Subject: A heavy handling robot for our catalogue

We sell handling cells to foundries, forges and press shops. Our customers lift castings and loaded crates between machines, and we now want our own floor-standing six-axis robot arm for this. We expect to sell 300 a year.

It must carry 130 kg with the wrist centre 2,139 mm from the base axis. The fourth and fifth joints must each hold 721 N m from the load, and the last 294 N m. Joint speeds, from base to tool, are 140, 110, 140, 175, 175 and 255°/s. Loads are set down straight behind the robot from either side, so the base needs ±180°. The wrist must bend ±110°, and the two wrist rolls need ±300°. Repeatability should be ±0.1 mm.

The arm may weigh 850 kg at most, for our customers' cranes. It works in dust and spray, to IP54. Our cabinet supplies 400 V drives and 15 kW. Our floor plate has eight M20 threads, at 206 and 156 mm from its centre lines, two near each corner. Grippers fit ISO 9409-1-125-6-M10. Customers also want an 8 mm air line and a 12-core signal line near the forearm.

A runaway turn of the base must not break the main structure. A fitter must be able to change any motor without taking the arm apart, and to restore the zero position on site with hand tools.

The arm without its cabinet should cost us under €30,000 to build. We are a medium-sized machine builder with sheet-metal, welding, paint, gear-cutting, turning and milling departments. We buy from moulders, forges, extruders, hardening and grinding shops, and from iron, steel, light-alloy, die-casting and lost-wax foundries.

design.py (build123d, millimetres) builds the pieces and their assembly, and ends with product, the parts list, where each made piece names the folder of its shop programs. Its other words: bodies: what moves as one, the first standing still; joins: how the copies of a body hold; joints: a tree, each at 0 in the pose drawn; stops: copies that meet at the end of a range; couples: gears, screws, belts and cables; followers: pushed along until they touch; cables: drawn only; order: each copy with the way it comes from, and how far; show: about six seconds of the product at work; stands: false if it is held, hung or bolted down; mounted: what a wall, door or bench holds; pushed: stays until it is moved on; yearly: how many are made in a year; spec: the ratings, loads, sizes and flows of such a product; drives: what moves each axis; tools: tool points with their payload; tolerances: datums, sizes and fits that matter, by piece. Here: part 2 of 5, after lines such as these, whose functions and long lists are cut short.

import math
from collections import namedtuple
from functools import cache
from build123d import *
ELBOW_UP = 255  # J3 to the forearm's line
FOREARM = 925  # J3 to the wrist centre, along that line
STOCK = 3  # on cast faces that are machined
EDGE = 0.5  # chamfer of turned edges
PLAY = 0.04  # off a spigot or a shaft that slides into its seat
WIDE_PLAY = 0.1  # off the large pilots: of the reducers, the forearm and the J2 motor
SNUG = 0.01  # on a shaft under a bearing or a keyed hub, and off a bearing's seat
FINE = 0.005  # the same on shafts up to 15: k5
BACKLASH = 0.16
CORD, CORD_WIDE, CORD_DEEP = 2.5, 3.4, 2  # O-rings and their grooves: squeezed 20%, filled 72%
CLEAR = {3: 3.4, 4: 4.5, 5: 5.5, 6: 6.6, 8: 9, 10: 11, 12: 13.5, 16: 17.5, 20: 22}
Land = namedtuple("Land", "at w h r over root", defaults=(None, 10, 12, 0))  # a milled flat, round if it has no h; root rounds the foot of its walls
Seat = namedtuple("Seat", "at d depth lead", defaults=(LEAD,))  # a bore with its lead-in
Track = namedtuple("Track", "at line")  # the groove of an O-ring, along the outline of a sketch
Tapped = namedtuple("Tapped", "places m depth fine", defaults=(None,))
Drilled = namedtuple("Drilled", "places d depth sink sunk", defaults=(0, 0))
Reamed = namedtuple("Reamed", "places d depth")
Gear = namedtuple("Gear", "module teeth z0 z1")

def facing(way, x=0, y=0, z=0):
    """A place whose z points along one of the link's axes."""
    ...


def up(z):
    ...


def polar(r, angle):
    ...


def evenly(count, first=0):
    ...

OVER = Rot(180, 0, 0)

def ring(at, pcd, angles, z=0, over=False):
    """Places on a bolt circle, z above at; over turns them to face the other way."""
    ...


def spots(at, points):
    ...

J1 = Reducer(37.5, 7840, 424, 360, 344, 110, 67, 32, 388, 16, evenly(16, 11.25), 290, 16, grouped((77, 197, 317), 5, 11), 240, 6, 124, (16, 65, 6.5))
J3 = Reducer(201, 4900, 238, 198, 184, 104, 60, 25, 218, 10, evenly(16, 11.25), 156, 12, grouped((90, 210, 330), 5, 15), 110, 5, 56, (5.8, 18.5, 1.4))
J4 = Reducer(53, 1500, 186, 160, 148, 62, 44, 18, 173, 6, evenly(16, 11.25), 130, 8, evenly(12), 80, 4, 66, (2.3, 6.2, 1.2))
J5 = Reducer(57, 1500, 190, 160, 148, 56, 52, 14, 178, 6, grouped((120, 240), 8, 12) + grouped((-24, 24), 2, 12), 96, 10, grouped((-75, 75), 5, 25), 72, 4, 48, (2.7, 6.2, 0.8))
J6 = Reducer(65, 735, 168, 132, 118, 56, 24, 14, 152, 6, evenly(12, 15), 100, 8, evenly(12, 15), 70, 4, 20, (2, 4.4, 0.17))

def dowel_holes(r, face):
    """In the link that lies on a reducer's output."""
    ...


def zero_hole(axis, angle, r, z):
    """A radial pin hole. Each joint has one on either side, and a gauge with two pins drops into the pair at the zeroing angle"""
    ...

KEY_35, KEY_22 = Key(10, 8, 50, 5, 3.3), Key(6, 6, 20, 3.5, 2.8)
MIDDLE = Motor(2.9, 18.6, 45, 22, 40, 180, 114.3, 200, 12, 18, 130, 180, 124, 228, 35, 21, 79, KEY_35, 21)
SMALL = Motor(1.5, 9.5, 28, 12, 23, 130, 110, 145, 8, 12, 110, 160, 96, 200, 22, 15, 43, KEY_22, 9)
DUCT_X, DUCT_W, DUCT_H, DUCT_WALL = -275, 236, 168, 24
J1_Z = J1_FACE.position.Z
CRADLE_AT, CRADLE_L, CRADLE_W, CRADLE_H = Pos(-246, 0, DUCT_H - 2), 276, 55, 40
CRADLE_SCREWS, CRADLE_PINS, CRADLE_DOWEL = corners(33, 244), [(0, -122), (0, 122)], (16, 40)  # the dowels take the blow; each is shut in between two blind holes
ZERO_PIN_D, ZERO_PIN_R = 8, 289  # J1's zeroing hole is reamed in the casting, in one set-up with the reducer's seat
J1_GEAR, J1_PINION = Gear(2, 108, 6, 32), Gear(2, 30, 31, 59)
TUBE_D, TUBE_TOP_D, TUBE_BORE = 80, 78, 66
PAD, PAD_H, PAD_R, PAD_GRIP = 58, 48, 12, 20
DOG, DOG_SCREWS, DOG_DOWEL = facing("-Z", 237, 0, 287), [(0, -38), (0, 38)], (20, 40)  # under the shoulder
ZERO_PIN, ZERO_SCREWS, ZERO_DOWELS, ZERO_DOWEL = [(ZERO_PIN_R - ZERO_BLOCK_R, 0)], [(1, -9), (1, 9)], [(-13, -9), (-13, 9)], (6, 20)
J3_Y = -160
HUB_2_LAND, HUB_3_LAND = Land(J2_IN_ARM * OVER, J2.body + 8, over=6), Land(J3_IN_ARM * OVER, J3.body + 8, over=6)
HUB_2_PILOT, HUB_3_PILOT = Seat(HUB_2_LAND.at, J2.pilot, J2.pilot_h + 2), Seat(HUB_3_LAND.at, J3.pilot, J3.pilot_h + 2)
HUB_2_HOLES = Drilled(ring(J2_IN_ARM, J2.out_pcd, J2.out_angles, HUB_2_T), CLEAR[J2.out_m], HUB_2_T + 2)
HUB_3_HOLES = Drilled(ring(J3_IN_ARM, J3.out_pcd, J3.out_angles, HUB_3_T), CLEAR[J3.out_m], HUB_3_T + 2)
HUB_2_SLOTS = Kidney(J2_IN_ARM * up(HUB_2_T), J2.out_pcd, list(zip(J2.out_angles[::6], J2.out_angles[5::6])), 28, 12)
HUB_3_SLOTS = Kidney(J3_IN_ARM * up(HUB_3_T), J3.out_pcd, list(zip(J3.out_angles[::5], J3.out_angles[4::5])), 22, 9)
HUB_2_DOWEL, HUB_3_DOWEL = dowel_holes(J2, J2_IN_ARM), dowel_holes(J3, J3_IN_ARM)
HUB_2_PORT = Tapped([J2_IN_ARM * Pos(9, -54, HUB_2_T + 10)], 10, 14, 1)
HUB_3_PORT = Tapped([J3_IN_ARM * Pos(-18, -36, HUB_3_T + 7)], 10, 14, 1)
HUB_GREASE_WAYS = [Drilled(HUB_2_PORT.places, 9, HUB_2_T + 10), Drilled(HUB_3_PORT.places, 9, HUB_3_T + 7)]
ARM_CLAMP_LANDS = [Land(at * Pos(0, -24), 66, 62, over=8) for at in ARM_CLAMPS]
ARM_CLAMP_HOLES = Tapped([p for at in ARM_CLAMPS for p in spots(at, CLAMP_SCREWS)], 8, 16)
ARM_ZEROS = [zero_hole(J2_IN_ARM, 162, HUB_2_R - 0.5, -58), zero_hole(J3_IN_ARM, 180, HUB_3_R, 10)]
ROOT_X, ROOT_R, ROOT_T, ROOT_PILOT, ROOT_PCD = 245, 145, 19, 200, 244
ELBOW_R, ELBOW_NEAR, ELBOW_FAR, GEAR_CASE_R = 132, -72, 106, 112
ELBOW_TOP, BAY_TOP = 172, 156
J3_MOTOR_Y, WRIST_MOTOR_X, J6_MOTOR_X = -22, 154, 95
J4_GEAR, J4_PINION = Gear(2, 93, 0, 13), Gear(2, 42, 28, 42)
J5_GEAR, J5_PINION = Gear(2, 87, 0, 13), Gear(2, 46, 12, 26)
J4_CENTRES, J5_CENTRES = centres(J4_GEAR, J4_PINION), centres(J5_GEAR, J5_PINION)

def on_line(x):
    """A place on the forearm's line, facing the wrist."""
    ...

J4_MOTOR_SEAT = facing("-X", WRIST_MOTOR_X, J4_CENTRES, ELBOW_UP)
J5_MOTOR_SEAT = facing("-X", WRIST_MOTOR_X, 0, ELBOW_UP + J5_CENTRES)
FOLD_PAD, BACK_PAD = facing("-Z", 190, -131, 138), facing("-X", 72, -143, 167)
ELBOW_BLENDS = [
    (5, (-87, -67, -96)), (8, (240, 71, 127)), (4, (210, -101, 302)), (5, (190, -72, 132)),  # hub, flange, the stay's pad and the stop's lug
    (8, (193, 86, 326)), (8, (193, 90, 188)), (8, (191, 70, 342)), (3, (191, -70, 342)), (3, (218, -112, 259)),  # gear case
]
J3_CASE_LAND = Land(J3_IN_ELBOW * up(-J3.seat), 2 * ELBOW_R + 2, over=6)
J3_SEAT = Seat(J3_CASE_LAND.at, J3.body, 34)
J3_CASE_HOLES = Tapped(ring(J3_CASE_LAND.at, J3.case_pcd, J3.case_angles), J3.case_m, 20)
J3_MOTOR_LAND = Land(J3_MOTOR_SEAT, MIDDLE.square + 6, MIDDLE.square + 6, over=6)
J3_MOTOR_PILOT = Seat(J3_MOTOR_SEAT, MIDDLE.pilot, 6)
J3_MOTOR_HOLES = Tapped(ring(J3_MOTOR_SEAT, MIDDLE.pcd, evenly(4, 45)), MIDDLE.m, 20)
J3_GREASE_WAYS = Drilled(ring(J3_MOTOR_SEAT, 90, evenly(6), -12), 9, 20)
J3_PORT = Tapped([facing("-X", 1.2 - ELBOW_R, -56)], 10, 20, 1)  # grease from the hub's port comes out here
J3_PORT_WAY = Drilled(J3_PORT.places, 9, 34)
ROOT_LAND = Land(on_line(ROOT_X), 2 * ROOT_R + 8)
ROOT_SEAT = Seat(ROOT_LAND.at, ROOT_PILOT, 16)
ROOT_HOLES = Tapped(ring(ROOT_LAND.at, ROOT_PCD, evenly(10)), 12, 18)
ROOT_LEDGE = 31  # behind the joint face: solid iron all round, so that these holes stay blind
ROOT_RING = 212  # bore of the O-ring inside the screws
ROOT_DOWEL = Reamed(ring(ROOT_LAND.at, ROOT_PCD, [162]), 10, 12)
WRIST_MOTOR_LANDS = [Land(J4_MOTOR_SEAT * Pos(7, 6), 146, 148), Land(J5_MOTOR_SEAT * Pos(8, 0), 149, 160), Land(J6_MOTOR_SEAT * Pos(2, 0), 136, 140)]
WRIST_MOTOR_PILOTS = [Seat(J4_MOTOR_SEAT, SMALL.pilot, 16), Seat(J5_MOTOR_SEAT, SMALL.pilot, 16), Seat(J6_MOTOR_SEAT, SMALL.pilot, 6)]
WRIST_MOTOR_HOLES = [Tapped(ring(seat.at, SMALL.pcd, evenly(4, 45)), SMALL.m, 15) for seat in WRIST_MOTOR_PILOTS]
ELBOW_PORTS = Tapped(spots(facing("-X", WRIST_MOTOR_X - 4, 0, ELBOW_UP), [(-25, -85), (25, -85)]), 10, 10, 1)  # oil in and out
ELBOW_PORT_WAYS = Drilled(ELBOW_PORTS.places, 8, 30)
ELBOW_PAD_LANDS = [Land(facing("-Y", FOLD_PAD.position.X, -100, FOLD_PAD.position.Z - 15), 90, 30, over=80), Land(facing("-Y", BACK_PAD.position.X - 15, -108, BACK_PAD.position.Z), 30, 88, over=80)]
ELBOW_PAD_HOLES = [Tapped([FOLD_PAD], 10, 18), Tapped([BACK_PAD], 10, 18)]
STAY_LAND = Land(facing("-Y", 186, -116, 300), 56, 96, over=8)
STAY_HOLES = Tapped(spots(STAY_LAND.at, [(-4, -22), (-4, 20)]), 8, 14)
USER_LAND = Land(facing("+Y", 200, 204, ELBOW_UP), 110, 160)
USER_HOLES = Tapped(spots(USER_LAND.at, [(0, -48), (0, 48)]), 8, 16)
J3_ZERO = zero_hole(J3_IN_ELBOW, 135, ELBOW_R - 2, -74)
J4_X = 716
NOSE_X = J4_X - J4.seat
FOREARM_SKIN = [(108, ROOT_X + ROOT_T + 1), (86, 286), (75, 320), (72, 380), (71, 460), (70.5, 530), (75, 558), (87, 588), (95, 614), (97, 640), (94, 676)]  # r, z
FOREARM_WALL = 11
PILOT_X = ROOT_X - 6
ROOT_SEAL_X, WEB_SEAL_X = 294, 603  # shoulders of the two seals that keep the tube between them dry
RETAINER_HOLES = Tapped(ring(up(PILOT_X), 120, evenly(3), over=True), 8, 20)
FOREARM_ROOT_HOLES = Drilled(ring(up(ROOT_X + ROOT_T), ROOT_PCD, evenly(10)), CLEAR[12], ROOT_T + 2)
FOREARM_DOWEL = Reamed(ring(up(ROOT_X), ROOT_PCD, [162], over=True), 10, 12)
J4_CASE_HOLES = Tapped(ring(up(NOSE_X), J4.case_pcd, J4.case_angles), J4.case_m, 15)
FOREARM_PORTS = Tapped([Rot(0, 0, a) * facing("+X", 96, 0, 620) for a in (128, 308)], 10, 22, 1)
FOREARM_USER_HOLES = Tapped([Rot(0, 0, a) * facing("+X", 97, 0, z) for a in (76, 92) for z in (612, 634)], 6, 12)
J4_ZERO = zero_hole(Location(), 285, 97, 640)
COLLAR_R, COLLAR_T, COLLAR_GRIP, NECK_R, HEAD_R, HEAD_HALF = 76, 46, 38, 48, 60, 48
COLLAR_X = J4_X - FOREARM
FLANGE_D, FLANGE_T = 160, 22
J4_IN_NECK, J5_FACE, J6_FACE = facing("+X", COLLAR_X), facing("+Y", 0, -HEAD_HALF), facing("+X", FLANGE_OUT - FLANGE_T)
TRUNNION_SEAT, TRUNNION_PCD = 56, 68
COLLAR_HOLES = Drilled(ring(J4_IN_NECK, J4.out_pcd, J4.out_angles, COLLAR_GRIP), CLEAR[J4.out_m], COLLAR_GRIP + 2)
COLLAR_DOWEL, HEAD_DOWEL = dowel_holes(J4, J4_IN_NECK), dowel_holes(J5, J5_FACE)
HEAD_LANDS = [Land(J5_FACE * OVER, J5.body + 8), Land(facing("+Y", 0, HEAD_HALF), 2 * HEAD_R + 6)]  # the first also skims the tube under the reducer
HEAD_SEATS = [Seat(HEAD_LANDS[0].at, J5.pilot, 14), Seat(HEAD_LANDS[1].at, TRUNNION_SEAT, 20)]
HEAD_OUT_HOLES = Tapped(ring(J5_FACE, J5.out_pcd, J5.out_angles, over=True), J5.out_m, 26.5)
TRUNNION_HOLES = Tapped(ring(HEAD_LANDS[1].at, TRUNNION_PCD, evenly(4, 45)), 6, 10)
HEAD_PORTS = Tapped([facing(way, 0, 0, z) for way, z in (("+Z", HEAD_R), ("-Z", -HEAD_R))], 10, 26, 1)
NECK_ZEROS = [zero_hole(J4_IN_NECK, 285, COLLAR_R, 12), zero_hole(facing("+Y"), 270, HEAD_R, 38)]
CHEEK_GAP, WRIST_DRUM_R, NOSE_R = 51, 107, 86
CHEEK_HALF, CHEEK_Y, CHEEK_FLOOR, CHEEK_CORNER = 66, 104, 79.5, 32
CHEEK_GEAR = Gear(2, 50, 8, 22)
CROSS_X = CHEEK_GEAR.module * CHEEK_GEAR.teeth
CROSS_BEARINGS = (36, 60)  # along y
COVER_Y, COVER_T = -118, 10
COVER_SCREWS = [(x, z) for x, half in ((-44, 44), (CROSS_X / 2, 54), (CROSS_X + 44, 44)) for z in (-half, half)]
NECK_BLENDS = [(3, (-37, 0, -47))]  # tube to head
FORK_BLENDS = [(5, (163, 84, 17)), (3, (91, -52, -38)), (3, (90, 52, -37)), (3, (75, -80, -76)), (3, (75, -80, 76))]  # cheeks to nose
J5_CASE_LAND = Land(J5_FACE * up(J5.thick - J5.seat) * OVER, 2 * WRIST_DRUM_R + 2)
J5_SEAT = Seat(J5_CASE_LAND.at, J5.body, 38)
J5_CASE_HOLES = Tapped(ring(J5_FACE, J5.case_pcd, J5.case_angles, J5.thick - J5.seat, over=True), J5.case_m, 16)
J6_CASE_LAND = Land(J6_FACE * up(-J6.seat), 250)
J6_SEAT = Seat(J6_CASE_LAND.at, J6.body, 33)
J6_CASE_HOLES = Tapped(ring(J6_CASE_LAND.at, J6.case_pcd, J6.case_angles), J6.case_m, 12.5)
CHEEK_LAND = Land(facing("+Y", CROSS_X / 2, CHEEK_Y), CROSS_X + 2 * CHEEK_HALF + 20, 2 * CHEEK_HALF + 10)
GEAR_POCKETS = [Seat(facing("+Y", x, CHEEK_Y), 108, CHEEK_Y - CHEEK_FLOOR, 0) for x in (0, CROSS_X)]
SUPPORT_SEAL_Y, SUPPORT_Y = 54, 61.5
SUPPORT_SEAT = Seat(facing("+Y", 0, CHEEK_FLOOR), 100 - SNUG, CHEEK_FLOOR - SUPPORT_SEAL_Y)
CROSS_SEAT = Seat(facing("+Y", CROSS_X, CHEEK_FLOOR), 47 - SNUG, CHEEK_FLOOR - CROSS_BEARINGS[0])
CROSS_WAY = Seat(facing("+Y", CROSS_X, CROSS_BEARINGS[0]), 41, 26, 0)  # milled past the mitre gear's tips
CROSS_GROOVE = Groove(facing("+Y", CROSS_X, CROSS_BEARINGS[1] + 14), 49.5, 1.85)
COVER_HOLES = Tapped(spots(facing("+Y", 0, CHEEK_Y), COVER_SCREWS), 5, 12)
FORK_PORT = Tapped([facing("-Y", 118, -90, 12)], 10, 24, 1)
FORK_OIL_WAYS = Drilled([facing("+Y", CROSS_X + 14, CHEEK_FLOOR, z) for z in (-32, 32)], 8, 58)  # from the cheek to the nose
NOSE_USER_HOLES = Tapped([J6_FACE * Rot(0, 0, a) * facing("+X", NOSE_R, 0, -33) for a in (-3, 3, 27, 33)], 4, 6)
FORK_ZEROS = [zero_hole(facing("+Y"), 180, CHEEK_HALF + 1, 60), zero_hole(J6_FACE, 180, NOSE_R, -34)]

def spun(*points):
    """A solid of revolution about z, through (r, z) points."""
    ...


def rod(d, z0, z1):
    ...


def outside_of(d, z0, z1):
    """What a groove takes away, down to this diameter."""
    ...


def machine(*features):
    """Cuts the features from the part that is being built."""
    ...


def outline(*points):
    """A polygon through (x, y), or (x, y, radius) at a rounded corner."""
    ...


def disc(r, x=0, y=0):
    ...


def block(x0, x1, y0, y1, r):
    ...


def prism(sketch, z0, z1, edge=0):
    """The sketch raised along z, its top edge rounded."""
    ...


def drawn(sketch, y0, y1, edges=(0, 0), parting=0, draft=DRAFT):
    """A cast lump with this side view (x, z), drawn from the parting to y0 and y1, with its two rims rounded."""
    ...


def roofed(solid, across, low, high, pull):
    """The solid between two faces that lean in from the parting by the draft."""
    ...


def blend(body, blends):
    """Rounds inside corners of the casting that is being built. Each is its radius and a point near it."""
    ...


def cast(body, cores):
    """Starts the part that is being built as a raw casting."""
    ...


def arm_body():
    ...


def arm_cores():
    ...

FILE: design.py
@cache
def make_lower_arm():
    with BuildPart() as arm:
        cast(arm_body(), arm_cores())
        machine(HUB_2_LAND, HUB_2_PILOT, HUB_2_DOWEL, HUB_3_LAND, HUB_3_PILOT, HUB_3_DOWEL)
        machine(HUB_2_SLOTS, HUB_2_HOLES, HUB_3_SLOTS, HUB_3_HOLES, HUB_2_PORT, HUB_3_PORT, *HUB_GREASE_WAYS, *ARM_CLAMP_LANDS, ARM_CLAMP_HOLES, *ARM_ZEROS)
    return arm.part


# ---------------------------------------------------------------- elbow housing
ROOT_TRACK = Track(ROOT_LAND.at, disc((ROOT_RING + CORD) / 2))


@cache
def elbow_body():
    back, front, z = WRIST_MOTOR_X - 6, ROOT_X - 2, ELBOW_UP
    with BuildSketch() as side:
        with BuildLine():
            ThreePointArc(polar(ELBOW_R, 132), polar(ELBOW_R, 220), polar(ELBOW_R, -36))
            FilletPolyline(polar(ELBOW_R, -36), (front - 2, 107.2), (front - 2, ELBOW_TOP), (-6.3, ELBOW_TOP), polar(ELBOW_R, 132), radius=20)
        make_face()
    with BuildPart() as body:
        add(drawn(side.sketch, ELBOW_NEAR, ELBOW_FAR, (10, 6)))
        add(drawn(disc(ELBOW_R - 1), J3_Y + J3.seat - STOCK, 0))
        add(roofed(on_line(0) * rod(2 * ROOT_R + 2, 200, 260), "X", ROOT_X - 29, ROOT_X + 6, "Y"))
        add(roofed(on_line(0) * rod(2 * GEAR_CASE_R, 140, 240), "X", back + 1, 236, "Y"))
        add(drawn(block(back, front, z, z + J5_CENTRES + 71, 10), -70, 70, (6, 6)))  # lobes over the two pinions
        add(drawn(block(back - 0.5, front - 0.5, z - 69, z + 73, 12), 0, USER_LAND.at.position.Y + STOCK, (0, 5)))
        add(drawn(block(J6_MOTOR_X - 4, back + 20, z - 63, z + 63, 6), -63, 63, (4, 4)))
        add(drawn(block(158, 222, FOLD_PAD.position.Z - 6, 176, 8), -164, 0, (6, 0)))  # lugs of the two stop pads
        add(drawn(block(BACK_PAD.position.X - 6, 112, 135, 185, 8), -176, 0, (6, 0)))
        add(drawn(block(161, 212, 258, 342, 10), STAY_LAND.at.position.Y - STOCK, 0))
        blend(body, ELBOW_BLENDS)
    return body.part


@cache
def elbow_cores():
    floor, case_y, bore = J3_MOTOR_Y + STOCK, J3_Y + J3.seat, J3.body / 2 - STOCK
    with BuildPart() as bay:  # the J3 motor's bay, and the reducer's seat behind it
        with BuildSketch(Plane.XZ.offset(-ELBOW_FAR - 30)):
            add(outline((-160, -160), (150, -160), (150, -58), (102, -58, 6), (222, 108, 14), (222, 128, 8), (146, 128, 8), (146, BAY_TOP, 12), (-160, BAY_TOP)))
        extrude(amount=ELBOW_FAR + 30 - floor)
        with BuildSketch(Plane.XZ.offset(-floor - 1)):
            add(outline((128, -22), (222, 108, 14), (222, 128, 8), (146, 128, 8), (146, BAY_TOP, 12), (2, BAY_TOP), (-30, 126), (0, 0)))
            Circle(ELBOW_R - 4, mode=Mode.SUBTRACT)
        extrude(amount=floor + 1 - ELBOW_NEAR - 20)
        with Locations(facing("+Y")):
            add(spun((0, -135), (bore - 4, -135), (bore, case_y - STOCK), (bore, -68), (101, -66), (101, -58), (94, -52), (33, -52), (33, floor - 15), (51, floor - 15), (54, floor - 8), (54, floor + 2), (0, floor + 2)))
    x0, x1, ledge = WRIST_MOTOR_X + 14, ROOT_X - 12, ROOT_X - ROOT_LEDGE
    with BuildPart() as gears:
        for seat in (J4_MOTOR_SEAT, J5_MOTOR_SEAT):
            with Locations(seat):
                add(rod(SMALL.pilot + 2, WRIST_MOTOR_X - x1 + 7, WRIST_MOTOR_X - x0))
        with Locations(on_line(0)):
            add(spun((0, ledge), (ROOT_PCD / 2 + 12, ledge), (ROOT_PCD / 2 + 22, x1), (0, x1)), mode=Mode.SUBTRACT)
            add(spun((0, 55), (45, 55), (45, x0 - 8), (53, x0), (83, x0), (86, x0 + 3), (86, x0 + 10), (92, x0 + 10), (94, x0 + 12), (94, x0 + 24), (101, x0 + 27), (101, x1), (97, x1), (97, ROOT_X + 45), (0, ROOT_X + 45)))
    return [bay.part, gears.part]


@cache
def make_elbow_housing():
    with BuildPart() as elbow:
        cast(elbow_body(), elbow_cores())
        machine(J3_CASE_LAND, J3_SEAT, J3_CASE_HOLES, *ELBOW_PAD_LANDS, *ELBOW_PAD_HOLES, STAY_LAND, STAY_HOLES)
        machine(J3_MOTOR_LAND, J3_MOTOR_PILOT, J3_MOTOR_HOLES, J3_GREASE_WAYS, J3_PORT, J3_PORT_WAY, USER_LAND, USER_HOLES, J3_ZERO)
        machine(ROOT_LAND, ROOT_SEAT, ROOT_TRACK, ROOT_HOLES, ROOT_DOWEL, *WRIST_MOTOR_LANDS, *WRIST_MOTOR_PILOTS, *WRIST_MOTOR_HOLES, ELBOW_PORTS, ELBOW_PORT_WAYS)
    return elbow.part


# ---------------------------------------------------------------- forearm
# Turned faces (r, z): root spigot and flange; bearing and seal seats; the web's seal seat; the nose and the J4 reducer's seat.
SPIGOT_R, SEAT_80_R, SEAT_72_R = (ROOT_PILOT - WIDE_PLAY) / 2, (80 - SNUG) / 2, (72 - SNUG) / 2
FOREARM_ROOT = [(SPIGOT_R - 1, PILOT_X), (SPIGOT_R, PILOT_X + 1), (SPIGOT_R, ROOT_X), (ROOT_R - 1, ROOT_X), (ROOT_R, ROOT_X + 1), (ROOT_R, ROOT_X + ROOT_T + 2)]
ROOT_SHOULDER = PILOT_X + 32
FOREARM_ROOT_BORE = [(51, PILOT_X), (50 - SNUG / 2, PILOT_X + 1), (50 - SNUG / 2, ROOT_SHOULDER), (46, ROOT_SHOULDER), (46, ROOT_SEAL_X - 10), (37, ROOT_SEAL_X - 10), (36, ROOT_SEAL_X - 9), (36, ROOT_SEAL_X), (33, ROOT_SEAL_X)]
FOREARM_WEB_BORE = [(37, WEB_SEAL_X + 9.5), (36, WEB_SEAL_X + 8.5), (36, WEB_SEAL_X), (33, WEB_SEAL_X)]
FOREARM_NOSE_BORE = [(J4.body / 2 + 1, NOSE_X), (J4.body / 2, NOSE_X - 1), (J4.body / 2, NOSE_X - 22), (J4.body / 2 - 5, NOSE_X - 22)]
FLANGE_LAND_R = 109


@cache
def forearm_body():
    back, face = PILOT_X - 6, ROOT_X + ROOT_T
    with BuildPart() as body:
        with BuildSketch(Plane.XZ):
            with BuildLine():
                Spline(*FOREARM_SKIN)
                Polyline(FOREARM_SKIN[-1], (FOREARM_SKIN[-1][0], NOSE_X + 8), (0, NOSE_X + 8), (0, back), (ROOT_PILOT / 2 + 3, back), (ROOT_PILOT / 2 + 5, ROOT_X - 2), (ROOT_R + 3, ROOT_X - 2), (ROOT_R + 3, face), (FLANGE_LAND_R + 2, face), FOREARM_SKIN[0])
            make_face()
        revolve(axis=Axis.Z)
    with BuildPart() as lumps:
        add(roofed(body.part, "Z", PILOT_X - 4.5, NOSE_X + 4.5, "Y"))
        add(roofed(rod(2 * ROOT_R + 7, 230, 280), "Z", ROOT_X - 5.5, face + 5.5, "Y"))
    return lumps.part


@cache
def forearm_cores():
    room = [(r - FOREARM_WALL * (1.5 if z < 340 else 1), z) for r, z in FOREARM_SKIN[2:-4]]
    boss, web, nose = ROOT_SEAL_X + 5, WEB_SEAL_X - 6, J4.body / 2 - STOCK
    with BuildPart() as core:
        with BuildSketch(Plane.XZ):
            with BuildLine():
                Spline(*room, (72, web - 6))
                Polyline((72, web - 6), (67, web), (33, web), (33, web + 15), (nose - 4, web + 15), (nose, web + 19), (nose, NOSE_X + 50), (0, NOSE_X + 50))
                Polyline((0, NOSE_X + 50), (0, PILOT_X - 50), (33, PILOT_X - 50), (33, boss), (50, boss), (room[0][0], boss + 9), room[0])
            make_face()
        revolve(axis=Axis.Z)
    return [core.part]


@cache
def make_forearm():
    face = ROOT_X + ROOT_T
    with BuildPart() as forearm:
        cast(forearm_body(), forearm_cores())
        add(spun((0, PILOT_X), *FOREARM_ROOT, (ROOT_R, face + 10), (170, face + 10), (170, 200), (0, 200)), mode=Mode.SUBTRACT)
        add(spun((FLANGE_LAND_R, face), (ROOT_R - 1, face), (ROOT_R, face - 1), (170, face - 1), (170, face + 20), (FLANGE_LAND_R - 6, face + 20), (FLANGE_LAND_R - 6, face + 6)), mode=Mode.SUBTRACT)
        for bore in (FOREARM_ROOT_BORE, FOREARM_WEB_BORE, FOREARM_NOSE_BORE):
            add(spun((0, bore[0][1]), *bore, (0, bore[-1][1])), mode=Mode.SUBTRACT)
        machine(Land(up(NOSE_X), 220), RETAINER_HOLES, FOREARM_ROOT_HOLES, FOREARM_DOWEL, J4_CASE_HOLES, FOREARM_PORTS, FOREARM_USER_HOLES, J4_ZERO)
    return forearm.part


# ---------------------------------------------------------------- wrist neck
# Turned faces (r, z) from the collar's back: the collar, and the seats of the J5 tube's two bearings.
NECK_COLLAR = [(COLLAR_R - 1, 0), (COLLAR_R, 1), (COLLAR_R, COLLAR_T + 6)]
COLLAR_RELIEF = (113, COLLAR_GRIP, COLLAR_T + 5)  # diameter, from, to: room for the screw heads and their washers
NECK_BORE = [(J4.pilot / 2 + 1, 0), (SEAT_80_R, 1), (SEAT_80_R, J4.pilot_h + 21), (SEAT_72_R, J4.pilot_h + 21), (SEAT_72_R, 168), (32, 168)]


@cache
def neck_body():
    with BuildPart() as body:
        add(roofed(J4_IN_NECK * rod(2 * COLLAR_R + 5, -10, 60), "X", COLLAR_X - 4, COLLAR_X + COLLAR_T + 1.5, "Z"))
        with Locations(J4_IN_NECK):
            add(spun((0, 20), (NECK_R + 8, 20), (NECK_R + 8, COLLAR_T), (NECK_R + 2, COLLAR_T + 5), (NECK_R, COLLAR_T + 14), (NECK_R, 150), (NECK_R - 1, -COLLAR_X - 20), (0, -COLLAR_X - 20)))
        add(roofed(facing("+Y") * rod(2 * HEAD_R, -60, 60), "Y", -HEAD_HALF - 3.5, HEAD_HALF + 3.5, "Z"))
        blend(body, NECK_BLENDS)
    return body.part


@cache
def neck_cores():
    with BuildPart() as core:
        with Locations(J4_IN_NECK):
            add(spun((0, -45), (33, -45), (33, 34), (38, 40), (38, 132), (33, 140), (33, 165), (36.5, 168), (36.5, 190), (0, 190)))
        with Locations(facing("+Y")):
            add(spun((0, -85), (33, -85), (33, -38), (37, -35), (37, 26), (33, 30), (25, 30), (25, 85), (0, 85)))
    return [core.part]

@cache
def make_wrist_neck():
    with BuildPart() as neck:
        cast(neck_body(), neck_cores())
        with Locations(J4_IN_NECK):
            add(spun((0, 0), *NECK_COLLAR, (100, NECK_COLLAR[-1][1]), (100, -20), (0, -20)), mode=Mode.SUBTRACT)
            add(outside_of(*COLLAR_RELIEF), mode=Mode.SUBTRACT)
            add(spun((0, 0), *NECK_BORE, (0, NECK_BORE[-1][1])), mode=Mode.SUBTRACT)
        machine(COLLAR_HOLES, COLLAR_DOWEL, *HEAD_LANDS, *HEAD_SEATS, HEAD_OUT_HOLES, HEAD_DOWEL, TRUNNION_HOLES, HEAD_PORTS, *NECK_ZEROS)
    return neck.part


# ---------------------------------------------------------------- wrist fork
BRIDGE_X, BRIDGE_ANGLE = 64, 55  # the wedge that the neck swings up to


def cheek_outline(grow=0, point=0):
    """The eight-sided gear cheek and its cover, as (x, z). point is the casting's draft at both ends."""
    h, c, x0, x1 = CHEEK_HALF + grow, CHEEK_CORNER, -CHEEK_HALF - grow, CROSS_X + CHEEK_HALF - 4 + grow
    ends = [[(x1 + point, 0)], [(x0 - point, 0)]] if point else [[], []]
    return outline((x0 + c, -h, 20), (x1 - c + 8, -h, 20), (x1, c - 8 - h, 20), *ends[0], (x1, h - c + 8, 20), (x1 - c + 8, h, 20), (x0 + c, h, 20), (x0, h - c, 20), *ends[1], (x0, c - h, 20))


def bridge(inset, radius, x1):
    """The nose's barrel, cut back to the wedge."""
    tip = BRIDGE_X + inset / math.sin(math.radians(BRIDGE_ANGLE))
    reach = 150 * math.tan(math.radians(BRIDGE_ANGLE))
    with BuildPart() as solid:
        with BuildSketch(Plane.XZ):
            add(outline((tip, 0, 14), (tip + 150, -reach), (tip + 150, reach)))
        extrude(amount=100, both=True)
        with Locations(facing("+X")):
            add(rod(2 * radius, 0, x1), mode=Mode.INTERSECT)
    return solid.part


@cache
def fork_body():
    nose, drum_y = J6_CASE_LAND.at.position.X + 4.5, J5_CASE_LAND.at.position.Y - 4.5
    with BuildPart() as round_cheek:
        with Locations(facing("+Y")):
            add(spun((0, -100), (WRIST_DRUM_R - 1, -100), (WRIST_DRUM_R, -70), (WRIST_DRUM_R - 1, -60), (WRIST_DRUM_R - 6, -50), (0, -50)))
        with BuildSketch(Plane.XY):
            with BuildLine():
                Spline((0, 114), (50, 115), (110, 100), (nose - 6, NOSE_R - 1), tangents=((1, 0.1), (1, -0.15)))
                Polyline((nose - 6, NOSE_R - 1), (nose - 6, 0), (0, 0), (0, 114))
            make_face()
        revolve(axis=Axis.X)
    with BuildPart() as body:
        add(roofed(round_cheek.part, "Y", drum_y, -CHEEK_GAP, "Z"))
        add(roofed(bridge(0, NOSE_R, nose + 5), "X", 0, nose, "Z"))
        add(roofed(facing("+Y") * prism(cheek_outline(point=1), 40, 120), "Y", CHEEK_GAP, CHEEK_Y + 4, "Z"))
        blend(body, FORK_BLENDS)
    return body.part


@cache
def fork_cores():
    seat_x = J6_CASE_LAND.at.position.X - J6_SEAT.depth
    with BuildPart() as core:
        with Locations(facing("+Y")):
            add(rod(J5.body - 2 * STOCK, -125, -CHEEK_GAP + 8))
    with BuildPart() as room:
        add(bridge(10, 72, seat_x - 8))
        with Locations((0, 24, 0)):
            Box(400, 100, 200, align=(Align.CENTER, Align.MIN, Align.CENTER), mode=Mode.SUBTRACT)
        with Locations(facing("-Y")):
            add(rod(J5.body + 18, CHEEK_GAP - 17, 100), mode=Mode.SUBTRACT)  # leaves a wall round the J5 reducer's seat
        with Locations(facing("+X")):
            add(spun((0, seat_x - 10), (24, seat_x - 10), (24, seat_x - 1), (J6.body / 2 - STOCK, seat_x - 1), (J6.body / 2 - STOCK, seat_x + 75), (0, seat_x + 75)))
        with Locations(facing("+Y", CROSS_X)):
            add(spun((0, 10), (18, 10), (18, CHEEK_FLOOR + 3), (50, CHEEK_FLOOR + 3), (50, CHEEK_Y + 35), (0, CHEEK_Y + 35)))
    with BuildPart() as support:
        with Locations(facing("+Y")):
            add(rod(94, CHEEK_GAP - 8, CHEEK_Y + 35))
    return [core.part, room.part, support.part]


@cache
def make_wrist_fork():
    with BuildPart() as fork:
        cast(fork_body(), fork_cores())
        machine(J5_CASE_LAND, J5_SEAT, J5_CASE_HOLES, J6_CASE_LAND, J6_SEAT, J6_CASE_HOLES, FORK_PORT, NOSE_USER_HOLES, *FORK_ZEROS)
        machine(CHEEK_LAND, *GEAR_POCKETS, SUPPORT_SEAT, CROSS_SEAT, CROSS_WAY, CROSS_GROOVE, COVER_HOLES, FORK_OIL_WAYS)
    return fork.part


# ---------------------------------------------------------------- turned pieces
Turned = namedtuple("Turned", "outside bore grooves", defaults=((), ()))  # (r, z) points from the low end; grooves are (d, z0, z1, inside)
Keyway = namedtuple("Keyway", "key d z")  # in a shaft, on its +x side
Circlip = namedtuple("Circlip", "d thick groove slot lug")
CLIP_10, CLIP_15, CLIP_20 = Circlip(10, 1, 9.6, 1.1, 3.3), Circlip(15, 1, 14.3, 1.1, 3.6), Circlip(20, 1.2, 19, 1.3, 4)  # DIN 471
CLIP_30, CLIP_45, CLIP_70 = Circlip(30, 1.5, 28.6, 1.6, 5), Circlip(45, 1.75, 42.5, 1.85, 6.7), Circlip(70, 2.5, 67, 2.65, 8.1)
BORE_CLIP_47 = Circlip(47, 1.75, 49.5, 1.85, 6.4)  # DIN 472
CIRCLIPS = [CLIP_10, CLIP_15, CLIP_20, CLIP_30, CLIP_45, CLIP_70, BORE_CLIP_47]
SNAP_RING = Circlip(28, 1.2, 28.8, 1.3, 2)  # SB 28, without lugs
Splines = namedtuple("Splines", "module teeth tip relief run_out")  # involute, with a relief for the hob behind them
SPLINE_15, SPLINE_35, SPLINE_36, SPLINE_51 = Splines(0.8, 17, 14.8, 11.4, 8), Splines(0.8, 42, 34.8, 31.4, 8), Splines(0.8, 43, 35.8, 32.2, 9), Splines(1.25, 39, 51, 45.5, 13)
SPLINE_PLAY, SHIM = 0.02, 0.5


def stepped(z, *steps, inside=False, edge=EDGE):
    """Points along (d, end) steps that begin at z, with every outside corner chamfered. (d, end, (rise, length)) begins with a cone for a seal's lip."""
    out, points = (-1 if inside else 1), []
    for k, (d, end, *cone) in enumerate(steps):
        first, last = (min(edge, max(0, out * (d - steps[n][0]) / 2)) if 0 <= n < len(steps) else edge for n in (k - 1, k + 1))
        rise, length = cone[0] if cone else (first, first)
        points += [(d / 2 - out * rise, z), (d / 2, z + length), (d / 2, end - last), (d / 2 - out * last, end)]
        z = end
    return list(dict.fromkeys((round(r, 6), round(z, 6)) for r, z in points))


def bored(z, *steps, edge=EDGE):
    return stepped(z, *steps, inside=True, edge=edge)


def clip_groove(clip, face, way):
    """The groove of a circlip that bears on z = face, and lies beyond it that way."""
    return (clip.groove, *sorted((face, face + way * clip.slot)), clip.groove > clip.d)


def run_out_groove(s, z):
    """The relief of splines that end at z."""
    return s.relief, z, z + s.run_out, False


def shifted(t, z0, way=1):
    """A solid blank with its zero at z0; way -1 turns it end for end."""
    return Turned([(r, z0 + way * z) for r, z in t.outside[::way]], (), [(d, *sorted((z0 + way * a, z0 + way * b)), inside) for d, a, b, inside in t.grooves])


def ring_groove(d, z):
    """For an O-ring on a shaft of this diameter."""
    return d - 2 * CORD_DEEP, z - CORD_WIDE / 2, z + CORD_WIDE / 2, False


def turn(t):
    """Starts the part that is being built as a turned blank."""
    add(spun(*t.outside, *(t.bore[::-1] or [(0, t.outside[-1][1]), (0, t.outside[0][1])])))
    for d, z0, z1, inside in t.grooves:
        add(rod(d, z0, z1) if inside else outside_of(d, z0, z1), mode=Mode.SUBTRACT)


def key_place(way):
    return facing("+X", way.d / 2 - way.key.shaft_depth, 0, way.z)


def mill_keyways(*ways):
    for way in ways:
        with BuildSketch(Plane(key_place(way))) as slot:
            SlotOverall(way.key.length, way.key.b)
        extrude(slot.sketch, amount=way.key.h, mode=Mode.SUBTRACT)


def broach(key, d, z0, z1):
    with Locations((0, 0, z0)):
        Box(d / 2 + key.hub_depth, key.b, z1 - z0, align=(Align.MIN, Align.CENTER, Align.MIN), mode=Mode.SUBTRACT)


def tip_d(gear):
    return gear.module * (gear.teeth + 2)


def half_tooth(gear, r):
    """The angle from the middle of an involute tooth of 20 degrees to its flank, at this radius."""
    pitch_r = gear.module * gear.teeth / 2

    def involute(radius):
        pressure = math.acos(min(pitch_r * math.cos(math.radians(20)) / radius, 1))
        return math.degrees(math.tan(pressure) - pressure)

    return 90 / gear.teeth - math.degrees(BACKLASH / 4 / pitch_r) + involute(pitch_r) - involute(r)


def spline_teeth(s, blank):
    """The teeth on each stretch of a blank that has the tip diameter of these splines, as far as its relief."""
    lands = [(z0, z1) for (r0, z0), (r1, z1) in zip(blank.outside, blank.outside[1:]) if r0 == r1 == round(s.tip / 2, 6)]
    reliefs = sorted(groove[1:3] for groove in blank.grooves if groove[0] == s.relief)
    return [Gear(s.module, s.teeth, *((z0 - EDGE, low) if low > z0 + 1 else (high, z1 + EDGE))) for (z0, z1), (low, high) in zip(lands, reliefs)]


def hob_splines(blank, *splines):
    for s in splines:
        for teeth in spline_teeth(s, blank):
            hob(teeth)


def spline_flanks(s):
    """Three points on each flank of a splined bore, in turn round it."""
    radii = [spline_bore(s) / 2 - 0.1, (spline_bore(s) + s.tip) / 4, s.tip / 2 + 0.05]
    return [[polar(r, tooth + side * (half_tooth(s, r) + math.degrees(SPLINE_PLAY / 2 / r))) for r in radii[::-side]] for tooth in evenly(s.teeth) for side in (-1, 1)]


def spline_bore(s):
    return s.module * (s.teeth - 1)


def broach_splines(s, z0, z1):
    flanks = spline_flanks(s)
    with BuildSketch(Plane.XY.offset(z0)) as bore:
        with BuildLine():
            for flank, following in zip(flanks, flanks[1:] + flanks[:1]):
                ThreePointArc(*flank)
                Line(flank[-1], following[0])
        make_face()
    extrude(bore.sketch, amount=z1 - z0, dir=(0, 0, 1), mode=Mode.SUBTRACT)


def hob(gear):
    """Involute teeth, one of them on +x."""
    pitch_r = gear.module * gear.teeth / 2
    base_r, root_r, over_r = pitch_r * math.cos(math.radians(20)), pitch_r - 1.25 * gear.module, pitch_r + 1.2 * gear.module

    def flank(r, side):
        return polar(r, 180 / gear.teeth + side * (180 / gear.teeth - half_tooth(gear, r)))

    start = max(base_r, root_r)
    with BuildSketch(Plane.XY.offset(gear.z0)) as gaps:
        with BuildSketch(mode=Mode.PRIVATE) as gap:
            with BuildLine():
                for side in (-1, 1):
                    Spline(*[flank(start + (over_r - start) * k / 4, side) for k in range(5)])
                    if root_r < base_r:
                        Line(flank(root_r, side), flank(base_r, side))
                Line(flank(root_r, -1), flank(root_r, 1))
                Line(flank(over_r, -1), flank(over_r, 1))
            make_face()
        with PolarLocations(0, gear.teeth):
            add(gap.sketch)
    extrude(gaps.sketch, amount=gear.z1 - gear.z0, mode=Mode.SUBTRACT)


# J1 gears and the cable tube
J1_INPUT_TOP, J1_INPUT_PCD, CENTRE_PILOT, CENTRE_SHOULDER = 74, 112, 96, 18
CENTRE_GEAR = Turned(stepped(0, (130, J1_GEAR.z0), (tip_d(J1_GEAR), J1_GEAR.z1)), bored(0, (CENTRE_PILOT, 5), (90, CENTRE_SHOULDER), (100 - SNUG, J1_GEAR.z1)))
CENTRE_GEAR_HOLES = Drilled(ring(up(J1_GEAR.z1), J1_INPUT_PCD + 2, evenly(6)), CLEAR[6], J1_GEAR.z1 + 2, 11, 7)
J1_PINION_BLANK = Turned(stepped(0, (52, J1_PINION.z0), (tip_d(J1_PINION), J1_PINION.z1)), bored(0, (MIDDLE.shaft, J1_PINION.z1)))
TUBE_FLANGE, TUBE_PCD, TUBE_Z = 8, 98, J1_Z - J1.length
TUBE_BEARING, TUBE_LENGTH = J1.length + J1_INPUT_TOP + CENTRE_SHOULDER, 258
TUBE_RINGS = [(TUBE_D, 20), (TUBE_TOP_D, 238)]  # O-rings in the reducer's output and in the turret
CABLE_TUBE = Turned(stepped(-TUBE_FLANGE, (112, 0), (TUBE_D + SNUG, TUBE_BEARING + 12), (TUBE_TOP_D - 2 * PLAY, TUBE_LENGTH)), bored(-TUBE_FLANGE, (TUBE_BORE, TUBE_LENGTH), edge=2), [ring_groove(*at) for at in TUBE_RINGS])
CABLE_TUBE_HOLES = Drilled(ring(up(-TUBE_FLANGE), TUBE_PCD, evenly(4, 45), over=True), CLEAR[6], TUBE_FLANGE + 1)

# Mitre gears, drawn from their apex. Each sits on splines and a pilot, between two packs of shims:
# leaves are moved from one pack to the other to set the mesh. A pack is drawn as one ring
Mitre = namedtuple("Mitre", "module teeth face bore hub front back splines clip lip")  # lip: the shaft beyond the circlip
BIG_MITRE, SMALL_MITRE = Mitre(2.5, 26, 11, 35, 46, 27, 43.5, SPLINE_35, CLIP_30, 2.4), Mitre(2, 18, 8, 15, 21, 13.5, 33, SPLINE_15, CLIP_10, 1.4)
MITRE_PILOT = 2
SHIMS = {10: 16, 15: 21, 30: 42, 35: 45}  # DIN 988: bore, outside


def mitre_end(g, *steps, journal=0):
    """The end of a shaft that takes a mitre gear, and the steps behind it. journal lengthens the pilot."""
    s, face, pilot = g.splines, g.front - SHIM, g.back - MITRE_PILOT
    seat = [(g.clip.d, g.front + SHIM), (s.tip, pilot), (g.bore + (SNUG if g.bore > 15 else FINE), g.back + SHIM + journal)]
    return Turned(stepped(face - g.clip.slot - g.lip, *seat, *steps, edge=0.3), (), [clip_groove(g.clip, face, -1), run_out_groove(s, pilot - s.run_out)])


# The J4 gear runs in the forearm's root and the J5 gear in the J4 gear, each on a pair of bearings. The three concentric shafts are
# located in the wrist only; their splined ends float in the gears and the coupling, and come out with it. Drawn from J3
PINION_X, PINION_HUB = WRIST_MOTOR_X + SMALL.collar, 30
J5_GEAR_X, J4_GEAR_X = PINION_X + J5_PINION.z0, PINION_X + J4_PINION.z0 + 1
J5_BEARINGS, J4_BEARINGS, J5_SHOULDER = (204, 216), (PILOT_X, PILOT_X + 16), 228
J5_HUB_END, J4_HUB_END, J5_SPLINE_END, J4_SPLINE_X, J4_SPLINE_END = 232.5, 277, 201, 242, 264
J4_SOCKET_X, J4_SOCKET_L = J4_X - 84, 36
NECK_BEARINGS = (J4_X + J4.pilot_h, FOREARM - BIG_MITRE.back - SHIM - 17)
ROD_BEARING_X, NEEDLE_X, ROD_SEAL_X = J5_GEAR_X, FOREARM - 48, FOREARM - 51


def from_face(x0, *steps):
    return [(d, x - x0) for d, x in steps]


def gear_windows(gear):
    """They lighten the wheel, and let the screws and washers that retain the bearings pass, with their key."""
    pcd, d, count = (108, 46, 6) if gear is J5_GEAR else (130, 40, 3)
    return [Seat(at, d, gear.z1 - gear.z0 + 0.5, 0) for at in ring(up(gear.z1), pcd, evenly(count))]


J4_PINION_BLANK = Turned(stepped(0, (42, J4_PINION.z0), (tip_d(J4_PINION), J4_PINION.z1)), bored(0, (SMALL.shaft, PINION_HUB), (30, J4_PINION.z1)))
J5_PINION_BLANK = Turned(stepped(0, (42, J5_PINION.z0), (tip_d(J5_PINION), J5_PINION.z1), (42, PINION_HUB)), bored(0, (SMALL.shaft, PINION_HUB)))
J5_GEAR_BLANK = Turned(
    stepped(0, (tip_d(J5_GEAR), J5_GEAR.z1), *from_face(J5_GEAR_X, (50, J5_BEARINGS[0]), (45 + SNUG, J5_HUB_END))),
    bored(0, *from_face(J5_GEAR_X, (spline_bore(SPLINE_36), J5_SPLINE_END), (37, J5_HUB_END))),
    [clip_groove(CLIP_45, J5_SHOULDER - J5_GEAR_X, 1)],
)
J4_GEAR_BLANK = Turned(
    stepped(0, (tip_d(J4_GEAR), J4_GEAR.z1), *from_face(J4_GEAR_X, (88, J5_BEARINGS[0] + 18), (79, PILOT_X), (70 + SNUG, J4_HUB_END))),
    bored(0, *from_face(J4_GEAR_X, (95, J5_BEARINGS[0]), (68 - SNUG, J5_SHOULDER), (60, J4_SPLINE_X - 2), (spline_bore(SPLINE_51), J4_SPLINE_END), (54, J4_HUB_END))),
    [clip_groove(CLIP_70, ROOT_SHOULDER - J4_GEAR_X, 1)],
)
J4_GEAR_HOLES = Tapped(ring(up(J5_BEARINGS[0] - J4_GEAR_X), 78, evenly(3, 60), over=True), 5, 11)  # three washers retain the J5 gear's bearings
J4_TUBE = Turned(
    stepped(J4_SPLINE_X, (SPLINE_51.tip, J4_SPLINE_END + SPLINE_51.run_out), (55, J4_SOCKET_X, (2, 6)), (50 - PLAY, J4_SOCKET_X + 26)),
    bored(J4_SPLINE_X, (40, J4_SOCKET_X + 26)),
    [run_out_groove(SPLINE_51, J4_SPLINE_END)],
)
J4_TUBE_KEY = Keyway(KEY_22, 50, J4_SOCKET_X + 13)
J5_FRONT = shifted(mitre_end(BIG_MITRE, (38, FOREARM / 2), journal=NECK_BEARINGS[1] + 17 - NECK_BEARINGS[0]), FOREARM, -1)
J5_TUBE = Turned(
    stepped(ROD_BEARING_X - 4, (SPLINE_36.tip, J5_HUB_END + 2.5), (38, FOREARM / 2, (1.1, 4)), edge=0.3)[:-2] + J5_FRONT.outside[2:],
    bored(ROD_BEARING_X - 4, (28 - SNUG, ROD_BEARING_X + 7), (22, ROD_SEAL_X), (24 - 2 * SNUG, J5_FRONT.outside[-1][1]), edge=0.3),
    [run_out_groove(SPLINE_36, J5_SPLINE_END + 2), clip_groove(SNAP_RING, ROD_BEARING_X, -1), *J5_FRONT.grooves],
)
COUPLING_X, COUPLING_D, COUPLING_L, COUPLING_HUB = J6_MOTOR_X + SMALL.collar, 56, 58, 16
# The coupling's motor hub is bored H7 and slides onto the shaft. It is slit opposite the key, and a screw across the slit clamps it
COUPLING_SLIT, COUPLING_JAW, COUPLING_SCREW_OUT, COUPLING_GRIP = 1, 14, 19, 8
COUPLING_SCREW = facing("+Y", -COUPLING_SCREW_OUT, 0, COUPLING_JAW / 2)  # in the middle of the slit
COUPLING_SCREW_HOLE = Drilled([COUPLING_SCREW * up(COUPLING_D / 2)], CLEAR[6], (COUPLING_D - COUPLING_SLIT) / 2, 11, COUPLING_D / 2 - COUPLING_GRIP)
COUPLING_THREAD = Tapped([COUPLING_SCREW * up(-COUPLING_SLIT / 2)], 6, 23)
# The rod whirls at 4400 rpm, and runs at 2760. A needle bearing takes the tooth force, and a ball bearing at the far end the thrust.
ROD_FRONT = shifted(mitre_end(SMALL_MITRE, (18, FOREARM - ROD_SEAL_X + 5, (0.7, 2)), (20, FOREARM / 2)), FOREARM, -1)
ROD_SPLINE_END = COUPLING_X + COUPLING_L - 2
J6_ROD = Turned(
    stepped(ROD_SPLINE_END - 14, (SPLINE_15.tip, ROD_SPLINE_END + SPLINE_15.run_out), (15 + FINE, ROD_BEARING_X + 7), (17, ROD_BEARING_X + 11), (20, FOREARM / 2), edge=0.3)[:-2] + ROD_FRONT.outside[2:],
    grooves=[run_out_groove(SPLINE_15, ROD_SPLINE_END), clip_groove(CLIP_15, ROD_BEARING_X, -1), *ROD_FRONT.grooves],
)
SPACER_L = NECK_BEARINGS[1] - NECK_BEARINGS[0] - 21
NECK_SPACER = Turned(stepped(0, (42, SPACER_L)), bored(0, (35.2, SPACER_L)))

# The two cross shafts of the J6 train, drawn from the mitre's apex
CHEEK_GEAR_Y = CROSS_BEARINGS[1] + 14
CROSS_END = mitre_end(SMALL_MITRE, (20 + SNUG, CROSS_BEARINGS[0] + 14), (26, CROSS_BEARINGS[1]), (20 + SNUG, CHEEK_GEAR_Y + CHEEK_GEAR.z1 + 4))
CROSS_SHAFT = CROSS_END._replace(grooves=[*CROSS_END.grooves, clip_groove(CLIP_20, CHEEK_GEAR_Y + CHEEK_GEAR.z1, 1)])
CROSS_SHAFT_KEY = Keyway(KEY_22, 20, CHEEK_GEAR_Y + CHEEK_GEAR.z1 / 2)
CHEEK_GEAR_BLANK = Turned(stepped(0, (28, CHEEK_GEAR.z0), (tip_d(CHEEK_GEAR), CHEEK_GEAR.z1)), bored(0, (20, CHEEK_GEAR.z1)))
TRUNNION_RING = HEAD_HALF - 6
TRUNNION = Turned(
    stepped(CROSS_BEARINGS[0] - 3, (TRUNNION_SEAT - PLAY, HEAD_HALF), (80 + SNUG, SUPPORT_Y + 10, (2.2, 5)), (86, CHEEK_GEAR_Y), (TRUNNION_SEAT, CHEEK_FLOOR)),
    bored(CROSS_BEARINGS[0] - 3, (41, CROSS_BEARINGS[0]), (47 - SNUG, CHEEK_FLOOR)),
    [clip_groove(BORE_CLIP_47, CHEEK_GEAR_Y, 1), ring_groove(TRUNNION_SEAT, TRUNNION_RING)],
)
TRUNNION_SCREWS = Drilled(ring(up(CHEEK_GEAR_Y), TRUNNION_PCD, evenly(4, 45)), CLEAR[6], CHEEK_GEAR_Y - HEAD_HALF + 1)

# Round cover, drawn outward from the J5 reducer's flange
COVER_AT = J5_FACE * up(-J5.seat) * OVER
COVER_H = COVER_AT.position.Y - COVER_Y
ROUND_COVER = Turned(
    [(WRIST_DRUM_R - 2, -13.5), (WRIST_DRUM_R - 1, -12.5), (WRIST_DRUM_R - 1, -7), (97.5, COVER_H - 1.5), (95.8, COVER_H)],
    [*bored(-13.5, (J5.flange + 1, 0), (J5.body, COVER_H - 6))[:-2], (J5.body / 2, COVER_H - 6), (0, COVER_H - 6), (0, COVER_H)],
)
ROUND_COVER_HOLES = Drilled(ring(up(COVER_H), J5.case_pcd, J5.case_angles), CLEAR[J5.case_m], COVER_H + 1, 11, 5)
ROUND_COVER_PORT = Tapped([up(COVER_H)], 10, 9, 1)

# Tool flange: threads, recess, pin hole and rim of ISO 9409-1-125-6-M10.
# The tool's holes are blind: no screw or pin reaches the reducer's case behind them
TOOL_RECESS, TOOL_RECESS_DEEP, TOOL_PCD = 80, 8, 125
TOOL_FLANGE = Turned(
    stepped(0, (FLANGE_D, FLANGE_T)),
    [*bored(0, (J6.pilot, J6.pilot_h + 0.5))[:2], (J6.pilot / 2, J6.pilot_h + 0.5), (0, J6.pilot_h + 0.5),
     (0, FLANGE_T - TOOL_RECESS_DEEP), (TOOL_RECESS / 2, FLANGE_T - TOOL_RECESS_DEEP), *bored(0, (TOOL_RECESS, FLANGE_T))[2:]],
)
FLANGE_SCREWS = Drilled(ring(up(FLANGE_T), J6.out_pcd, J6.out_angles), CLEAR[J6.out_m], FLANGE_T + 1, 14, 8.5)
TOOL_HOLES = Tapped(ring(up(FLANGE_T), TOOL_PCD, evenly(6, 30)), 10, 13)
TOOL_DOWEL = Reamed(ring(up(FLANGE_T), TOOL_PCD, [0]), 10, 12)
FLANGE_DOWEL = dowel_holes(J6, Location())  # clocks it on the reducer
J6_ZERO = zero_hole(Location(), 180, FLANGE_D / 2, 6.5)


def keyed_gear(blank, gear, key):
    with BuildPart() as wheel:
        turn(blank)
        hob(gear)
        broach(key, 2 * min(r for r, _ in blank.bore), blank.bore[0][1], blank.bore[-1][1])
    return wheel.part


def splined_gear(blank, gear, splines, *holes):
    with BuildPart() as wheel:
        turn(blank)
        machine(*gear_windows(gear), *holes)
        broach_splines(splines, 0, blank.bore[-1][1])
        hob(gear)
    return wheel.part


def splined_shaft(blank, splines, keyways=()):
    with BuildPart() as shaft:
        turn(blank)
        hob_splines(blank, *splines)
        mill_keyways(*keyways)
    return shaft.part


def drilled_ring(blank, *holes):
    with BuildPart() as piece:
        turn(blank)
        if holes:
            machine(*holes)
    return piece.part


def make_centre_gear():
    with BuildPart() as wheel:
        turn(CENTRE_GEAR)
        hob(J1_GEAR)
        machine(CENTRE_GEAR_HOLES)
    return wheel.part


def make_j1_pinion():
    return keyed_gear(J1_PINION_BLANK, J1_PINION, MIDDLE.key)


def make_j4_pinion():
    return keyed_gear(J4_PINION_BLANK, J4_PINION, SMALL.key)


def make_j5_pinion():
    return keyed_gear(J5_PINION_BLANK, J5_PINION, SMALL.key)


def make_j4_gear():
    return splined_gear(J4_GEAR_BLANK, J4_GEAR, SPLINE_51, J4_GEAR_HOLES)


def make_j5_gear():
    return splined_gear(J5_GEAR_BLANK, J5_GEAR, SPLINE_36)


def make_cheek_gear():
    return keyed_gear(CHEEK_GEAR_BLANK, CHEEK_GEAR, KEY_22)


def make_j4_tube():
    return splined_shaft(J4_TUBE, [SPLINE_51], [J4_TUBE_KEY])


def make_j5_tube():
    return splined_shaft(J5_TUBE, [SPLINE_36, SPLINE_35])


def make_j6_rod():
    return splined_shaft(J6_ROD, [SPLINE_15])


def make_cross_shaft():
    return splined_shaft(CROSS_SHAFT, [SPLINE_15], [CROSS_SHAFT_KEY])


def make_cable_tube():
    return drilled_ring(CABLE_TUBE, CABLE_TUBE_HOLES)


def make_neck_spacer():
    return drilled_ring(NECK_SPACER)


def make_trunnion():
    return drilled_ring(TRUNNION, TRUNNION_SCREWS)


def make_round_cover():
    with BuildPart() as cover:
        add(spun(*ROUND_COVER.outside, *ROUND_COVER.bore[::-1]))
        machine(ROUND_COVER_HOLES, ROUND_COVER_PORT)
    return cover.part


def make_tool_flange():
    with BuildPart() as flange:
        add(spun(*TOOL_FLANGE.outside, *TOOL_FLANGE.bore[::-1]))
        machine(FLANGE_SCREWS, TOOL_HOLES, TOOL_DOWEL, FLANGE_DOWEL, J6_ZERO)
    return flange.part


# ---------------------------------------------------------------- milled pieces
COVER_BEVEL, PAD_BEVEL = 3, 4
GEAR_COVER_HOLES = Drilled(spots(up(COVER_T), COVER_SCREWS), CLEAR[5], COVER_T + 1, 10, 4)
LIMITER_D, LIMITER_FLANGE, LIMITER_T = 14, 20, 2  # the steel sleeve that a pad's screw clamps through; it is pressed into the pad
PAD_HOLE = Drilled([up(PAD_H)], LIMITER_D - 0.5, PAD_H + 1, LIMITER_FLANGE + 2, PAD_H - PAD_GRIP - 0.5)
GEAR_COVER_PORTS = Tapped(spots(up(COVER_T), [(-36, 0), (CROSS_X + 36, 0)]), 10, COVER_T + 2, 1)
DOG_W, DOG_L, DOG_H, DOG_T, DOG_STEM, DOG_STEM_H, DOG_BEVEL = 40, 104, 80, 28, 46, 58, 1
HORN, HORN_ROOT = 24, 2  # the horns of dog and slider, and the radius at their feet


def flanks(width, z, over, reach):
    """What is milled away on both sides of a horn of this width, from z upward."""
    return [Land(Pos(0, side * (width + reach) / 2, z), 70, reach, over=over, root=HORN_ROOT) for side in (-1, 1)]


DOG_STEPS = [*flanks(HORN, DOG_STEM_H, DOG_H - DOG_STEM_H + 1, 54), *flanks(DOG_STEM, DOG_T, DOG_STEM_H - DOG_T + 1, 44)]
DOG_SCREW_HOLES = Drilled(spots(up(DOG_T), DOG_SCREWS), CLEAR[16], DOG_T + 1)
DOG_PIN_HOLE = Reamed([OVER], DOG_DOWEL[0], DOG_DOWEL[1] / 2)
# The slider runs on the base, between the cradle's walls and under its lip. Its heel lies close under the dog's horn, which keeps it from cocking.
SLOT_W, SLOT_R, LIP_W, LIP_T = 44, 6, 5, 6
SLIDER_W, SLIDER_L, SLIDER_H, SLIDER_GAP, SLIDER_TRAVEL, HORN_X = 43.5, 48, 60, 0.25, 28, -8
CRUSH_D, CRUSH_WALL, CRUSH_L, CRUSH_Z, CRUSH_IN = 32, 3, 60, 22, 4  # seamless tube, annealed
CRUSH_TUBE = Turned(stepped(0, (CRUSH_D, CRUSH_L)), bored(0, (CRUSH_D - 2 * CRUSH_WALL, CRUSH_L)))
CRUSH_SEATS = [Seat(facing(way, 0, side * SLIDER_L / 2, CRUSH_Z), CRUSH_D + 0.1, CRUSH_IN, 0.5) for way, side in (("+Y", 1), ("-Y", -1))]
SLIDER_STEPS = [
    *flanks(HORN, CRADLE_H, SLIDER_H - CRADLE_H + 1, 26),
    Land(Pos(HORN_X - 14, 0, CRADLE_H), 28, SLIDER_L + 26, over=SLIDER_H - CRADLE_H + 1, root=HORN_ROOT),  # clear of the zeroing block's sweep
    Land(Pos(LIP_W - SLOT_W / 2 + SLIDER_GAP - 12, 0, CRADLE_H - LIP_T - SLIDER_GAP), 24, SLIDER_L + 26, over=LIP_T + 2),
]
SLOT_L = SLIDER_L + 2 * (CRUSH_L - CRUSH_IN + SLIDER_TRAVEL)
CRADLE_SLOT = Land(up(CRADLE_H - LIP_T) * OVER, SLOT_W, SLOT_L, SLOT_R, CRADLE_H - LIP_T + 1)
CRADLE_WINDOW = Land(Pos(LIP_W / 2, 0, CRADLE_H - LIP_T - 0.5), SLOT_W - LIP_W, SLOT_L, SLOT_R, LIP_T + 1.5)
CRADLE_HOLES = Drilled(spots(up(CRADLE_H), CRADLE_SCREWS), CLEAR[10], CRADLE_H + 1, 17.5, 11)
CRADLE_PIN_HOLES = Reamed(spots(OVER, CRADLE_PINS), CRADLE_DOWEL[0], CRADLE_DOWEL[1] / 2)
ZERO_W, ZERO_H, ZERO_R = 40, 62, 3  # the block guides the zeroing pin of J1 from the deck into the base
ZERO_THREADS, ZERO_GUIDE = Tapped(spots(OVER, ZERO_SCREWS), 8, 18), Reamed(spots(OVER, ZERO_PIN), ZERO_PIN_D, ZERO_H + 1)
ZERO_PIN_HOLES = Reamed(spots(OVER, ZERO_DOWELS), ZERO_DOWEL[0], ZERO_DOWEL[1] / 2)


def cover_line():
    """Round both gear pockets, inside the screws."""
    r, waist_r = GEAR_POCKETS[0].d / 2 + 2.3, 20
    x, y = polar(r, math.degrees(math.acos(CROSS_X / 2 / (r + waist_r))))
    with BuildSketch() as line:
        with BuildLine():
            for side in (-1, 1):
                RadiusArc((x, side * y), (CROSS_X - x, side * y), -side * waist_r)
            ThreePointArc((x, y), (-r, 0), (x, -y))
            ThreePointArc((CROSS_X - x, y), (CROSS_X + r, 0), (CROSS_X - x, -y))
        make_face()
    return line.sketch


COVER_TRACK = Track(OVER, cover_line())


def make_gear_cover():
    with BuildPart() as cover:
        add(prism(cheek_outline(-1), 0, COVER_T))
        chamfer(cover.edges().group_by(Axis.Z)[-1], COVER_BEVEL)
        machine(GEAR_COVER_HOLES, GEAR_COVER_PORTS, COVER_TRACK)
    return cover.part


def make_stop_pad():
    with BuildPart() as pad:
        with BuildSketch():
            RectangleRounded(PAD, PAD, PAD_R)
        extrude(amount=PAD_H)
        chamfer(pad.edges().group_by(Axis.Z)[-1], PAD_BEVEL)
        machine(PAD_HOLE)
    return pad.part

def make_stop_dog():
    with BuildPart() as dog:
        with BuildSketch():
            Rectangle(DOG_W, DOG_L)
        extrude(amount=DOG_H)
        machine(*DOG_STEPS, DOG_SCREW_HOLES, DOG_PIN_HOLE)
        chamfer(dog.edges().group_by(Axis.Z)[-1], DOG_BEVEL)
    return dog.part


def make_stop_cradle():
    with BuildPart() as cradle:
        with BuildSketch():
            Rectangle(CRADLE_W, CRADLE_L)
        extrude(amount=CRADLE_H)
        machine(CRADLE_SLOT, CRADLE_WINDOW, CRADLE_HOLES, CRADLE_PIN_HOLES)
    return cradle.part


def make_stop_slider():
    with BuildPart() as slider:
        with BuildSketch():
            Rectangle(SLIDER_W, SLIDER_L)
        extrude(amount=SLIDER_H)
        machine(*SLIDER_STEPS, *CRUSH_SEATS)
    return slider.part


def make_crush_tube():
    return drilled_ring(CRUSH_TUBE)


def make_zeroing_block():
    with BuildPart() as guide:
        with BuildSketch():
            RectangleRounded(ZERO_W, ZERO_W, ZERO_R)
        extrude(amount=ZERO_H)
        machine(ZERO_THREADS, ZERO_GUIDE, ZERO_PIN_HOLES)
    return guide.part


# ---------------------------------------------------------------- sheet pieces; every inside bend radius is one thickness
BOX_T, BOX_BACK, BOX_HALF, BOX_FLOOR, BOX_TOP, SIDE_T = 5, -414, 137, 22, 168, 6
BOX_WINDOWS = {DUCT_X: (170, 56), BOX_BACK: (232, 92)}
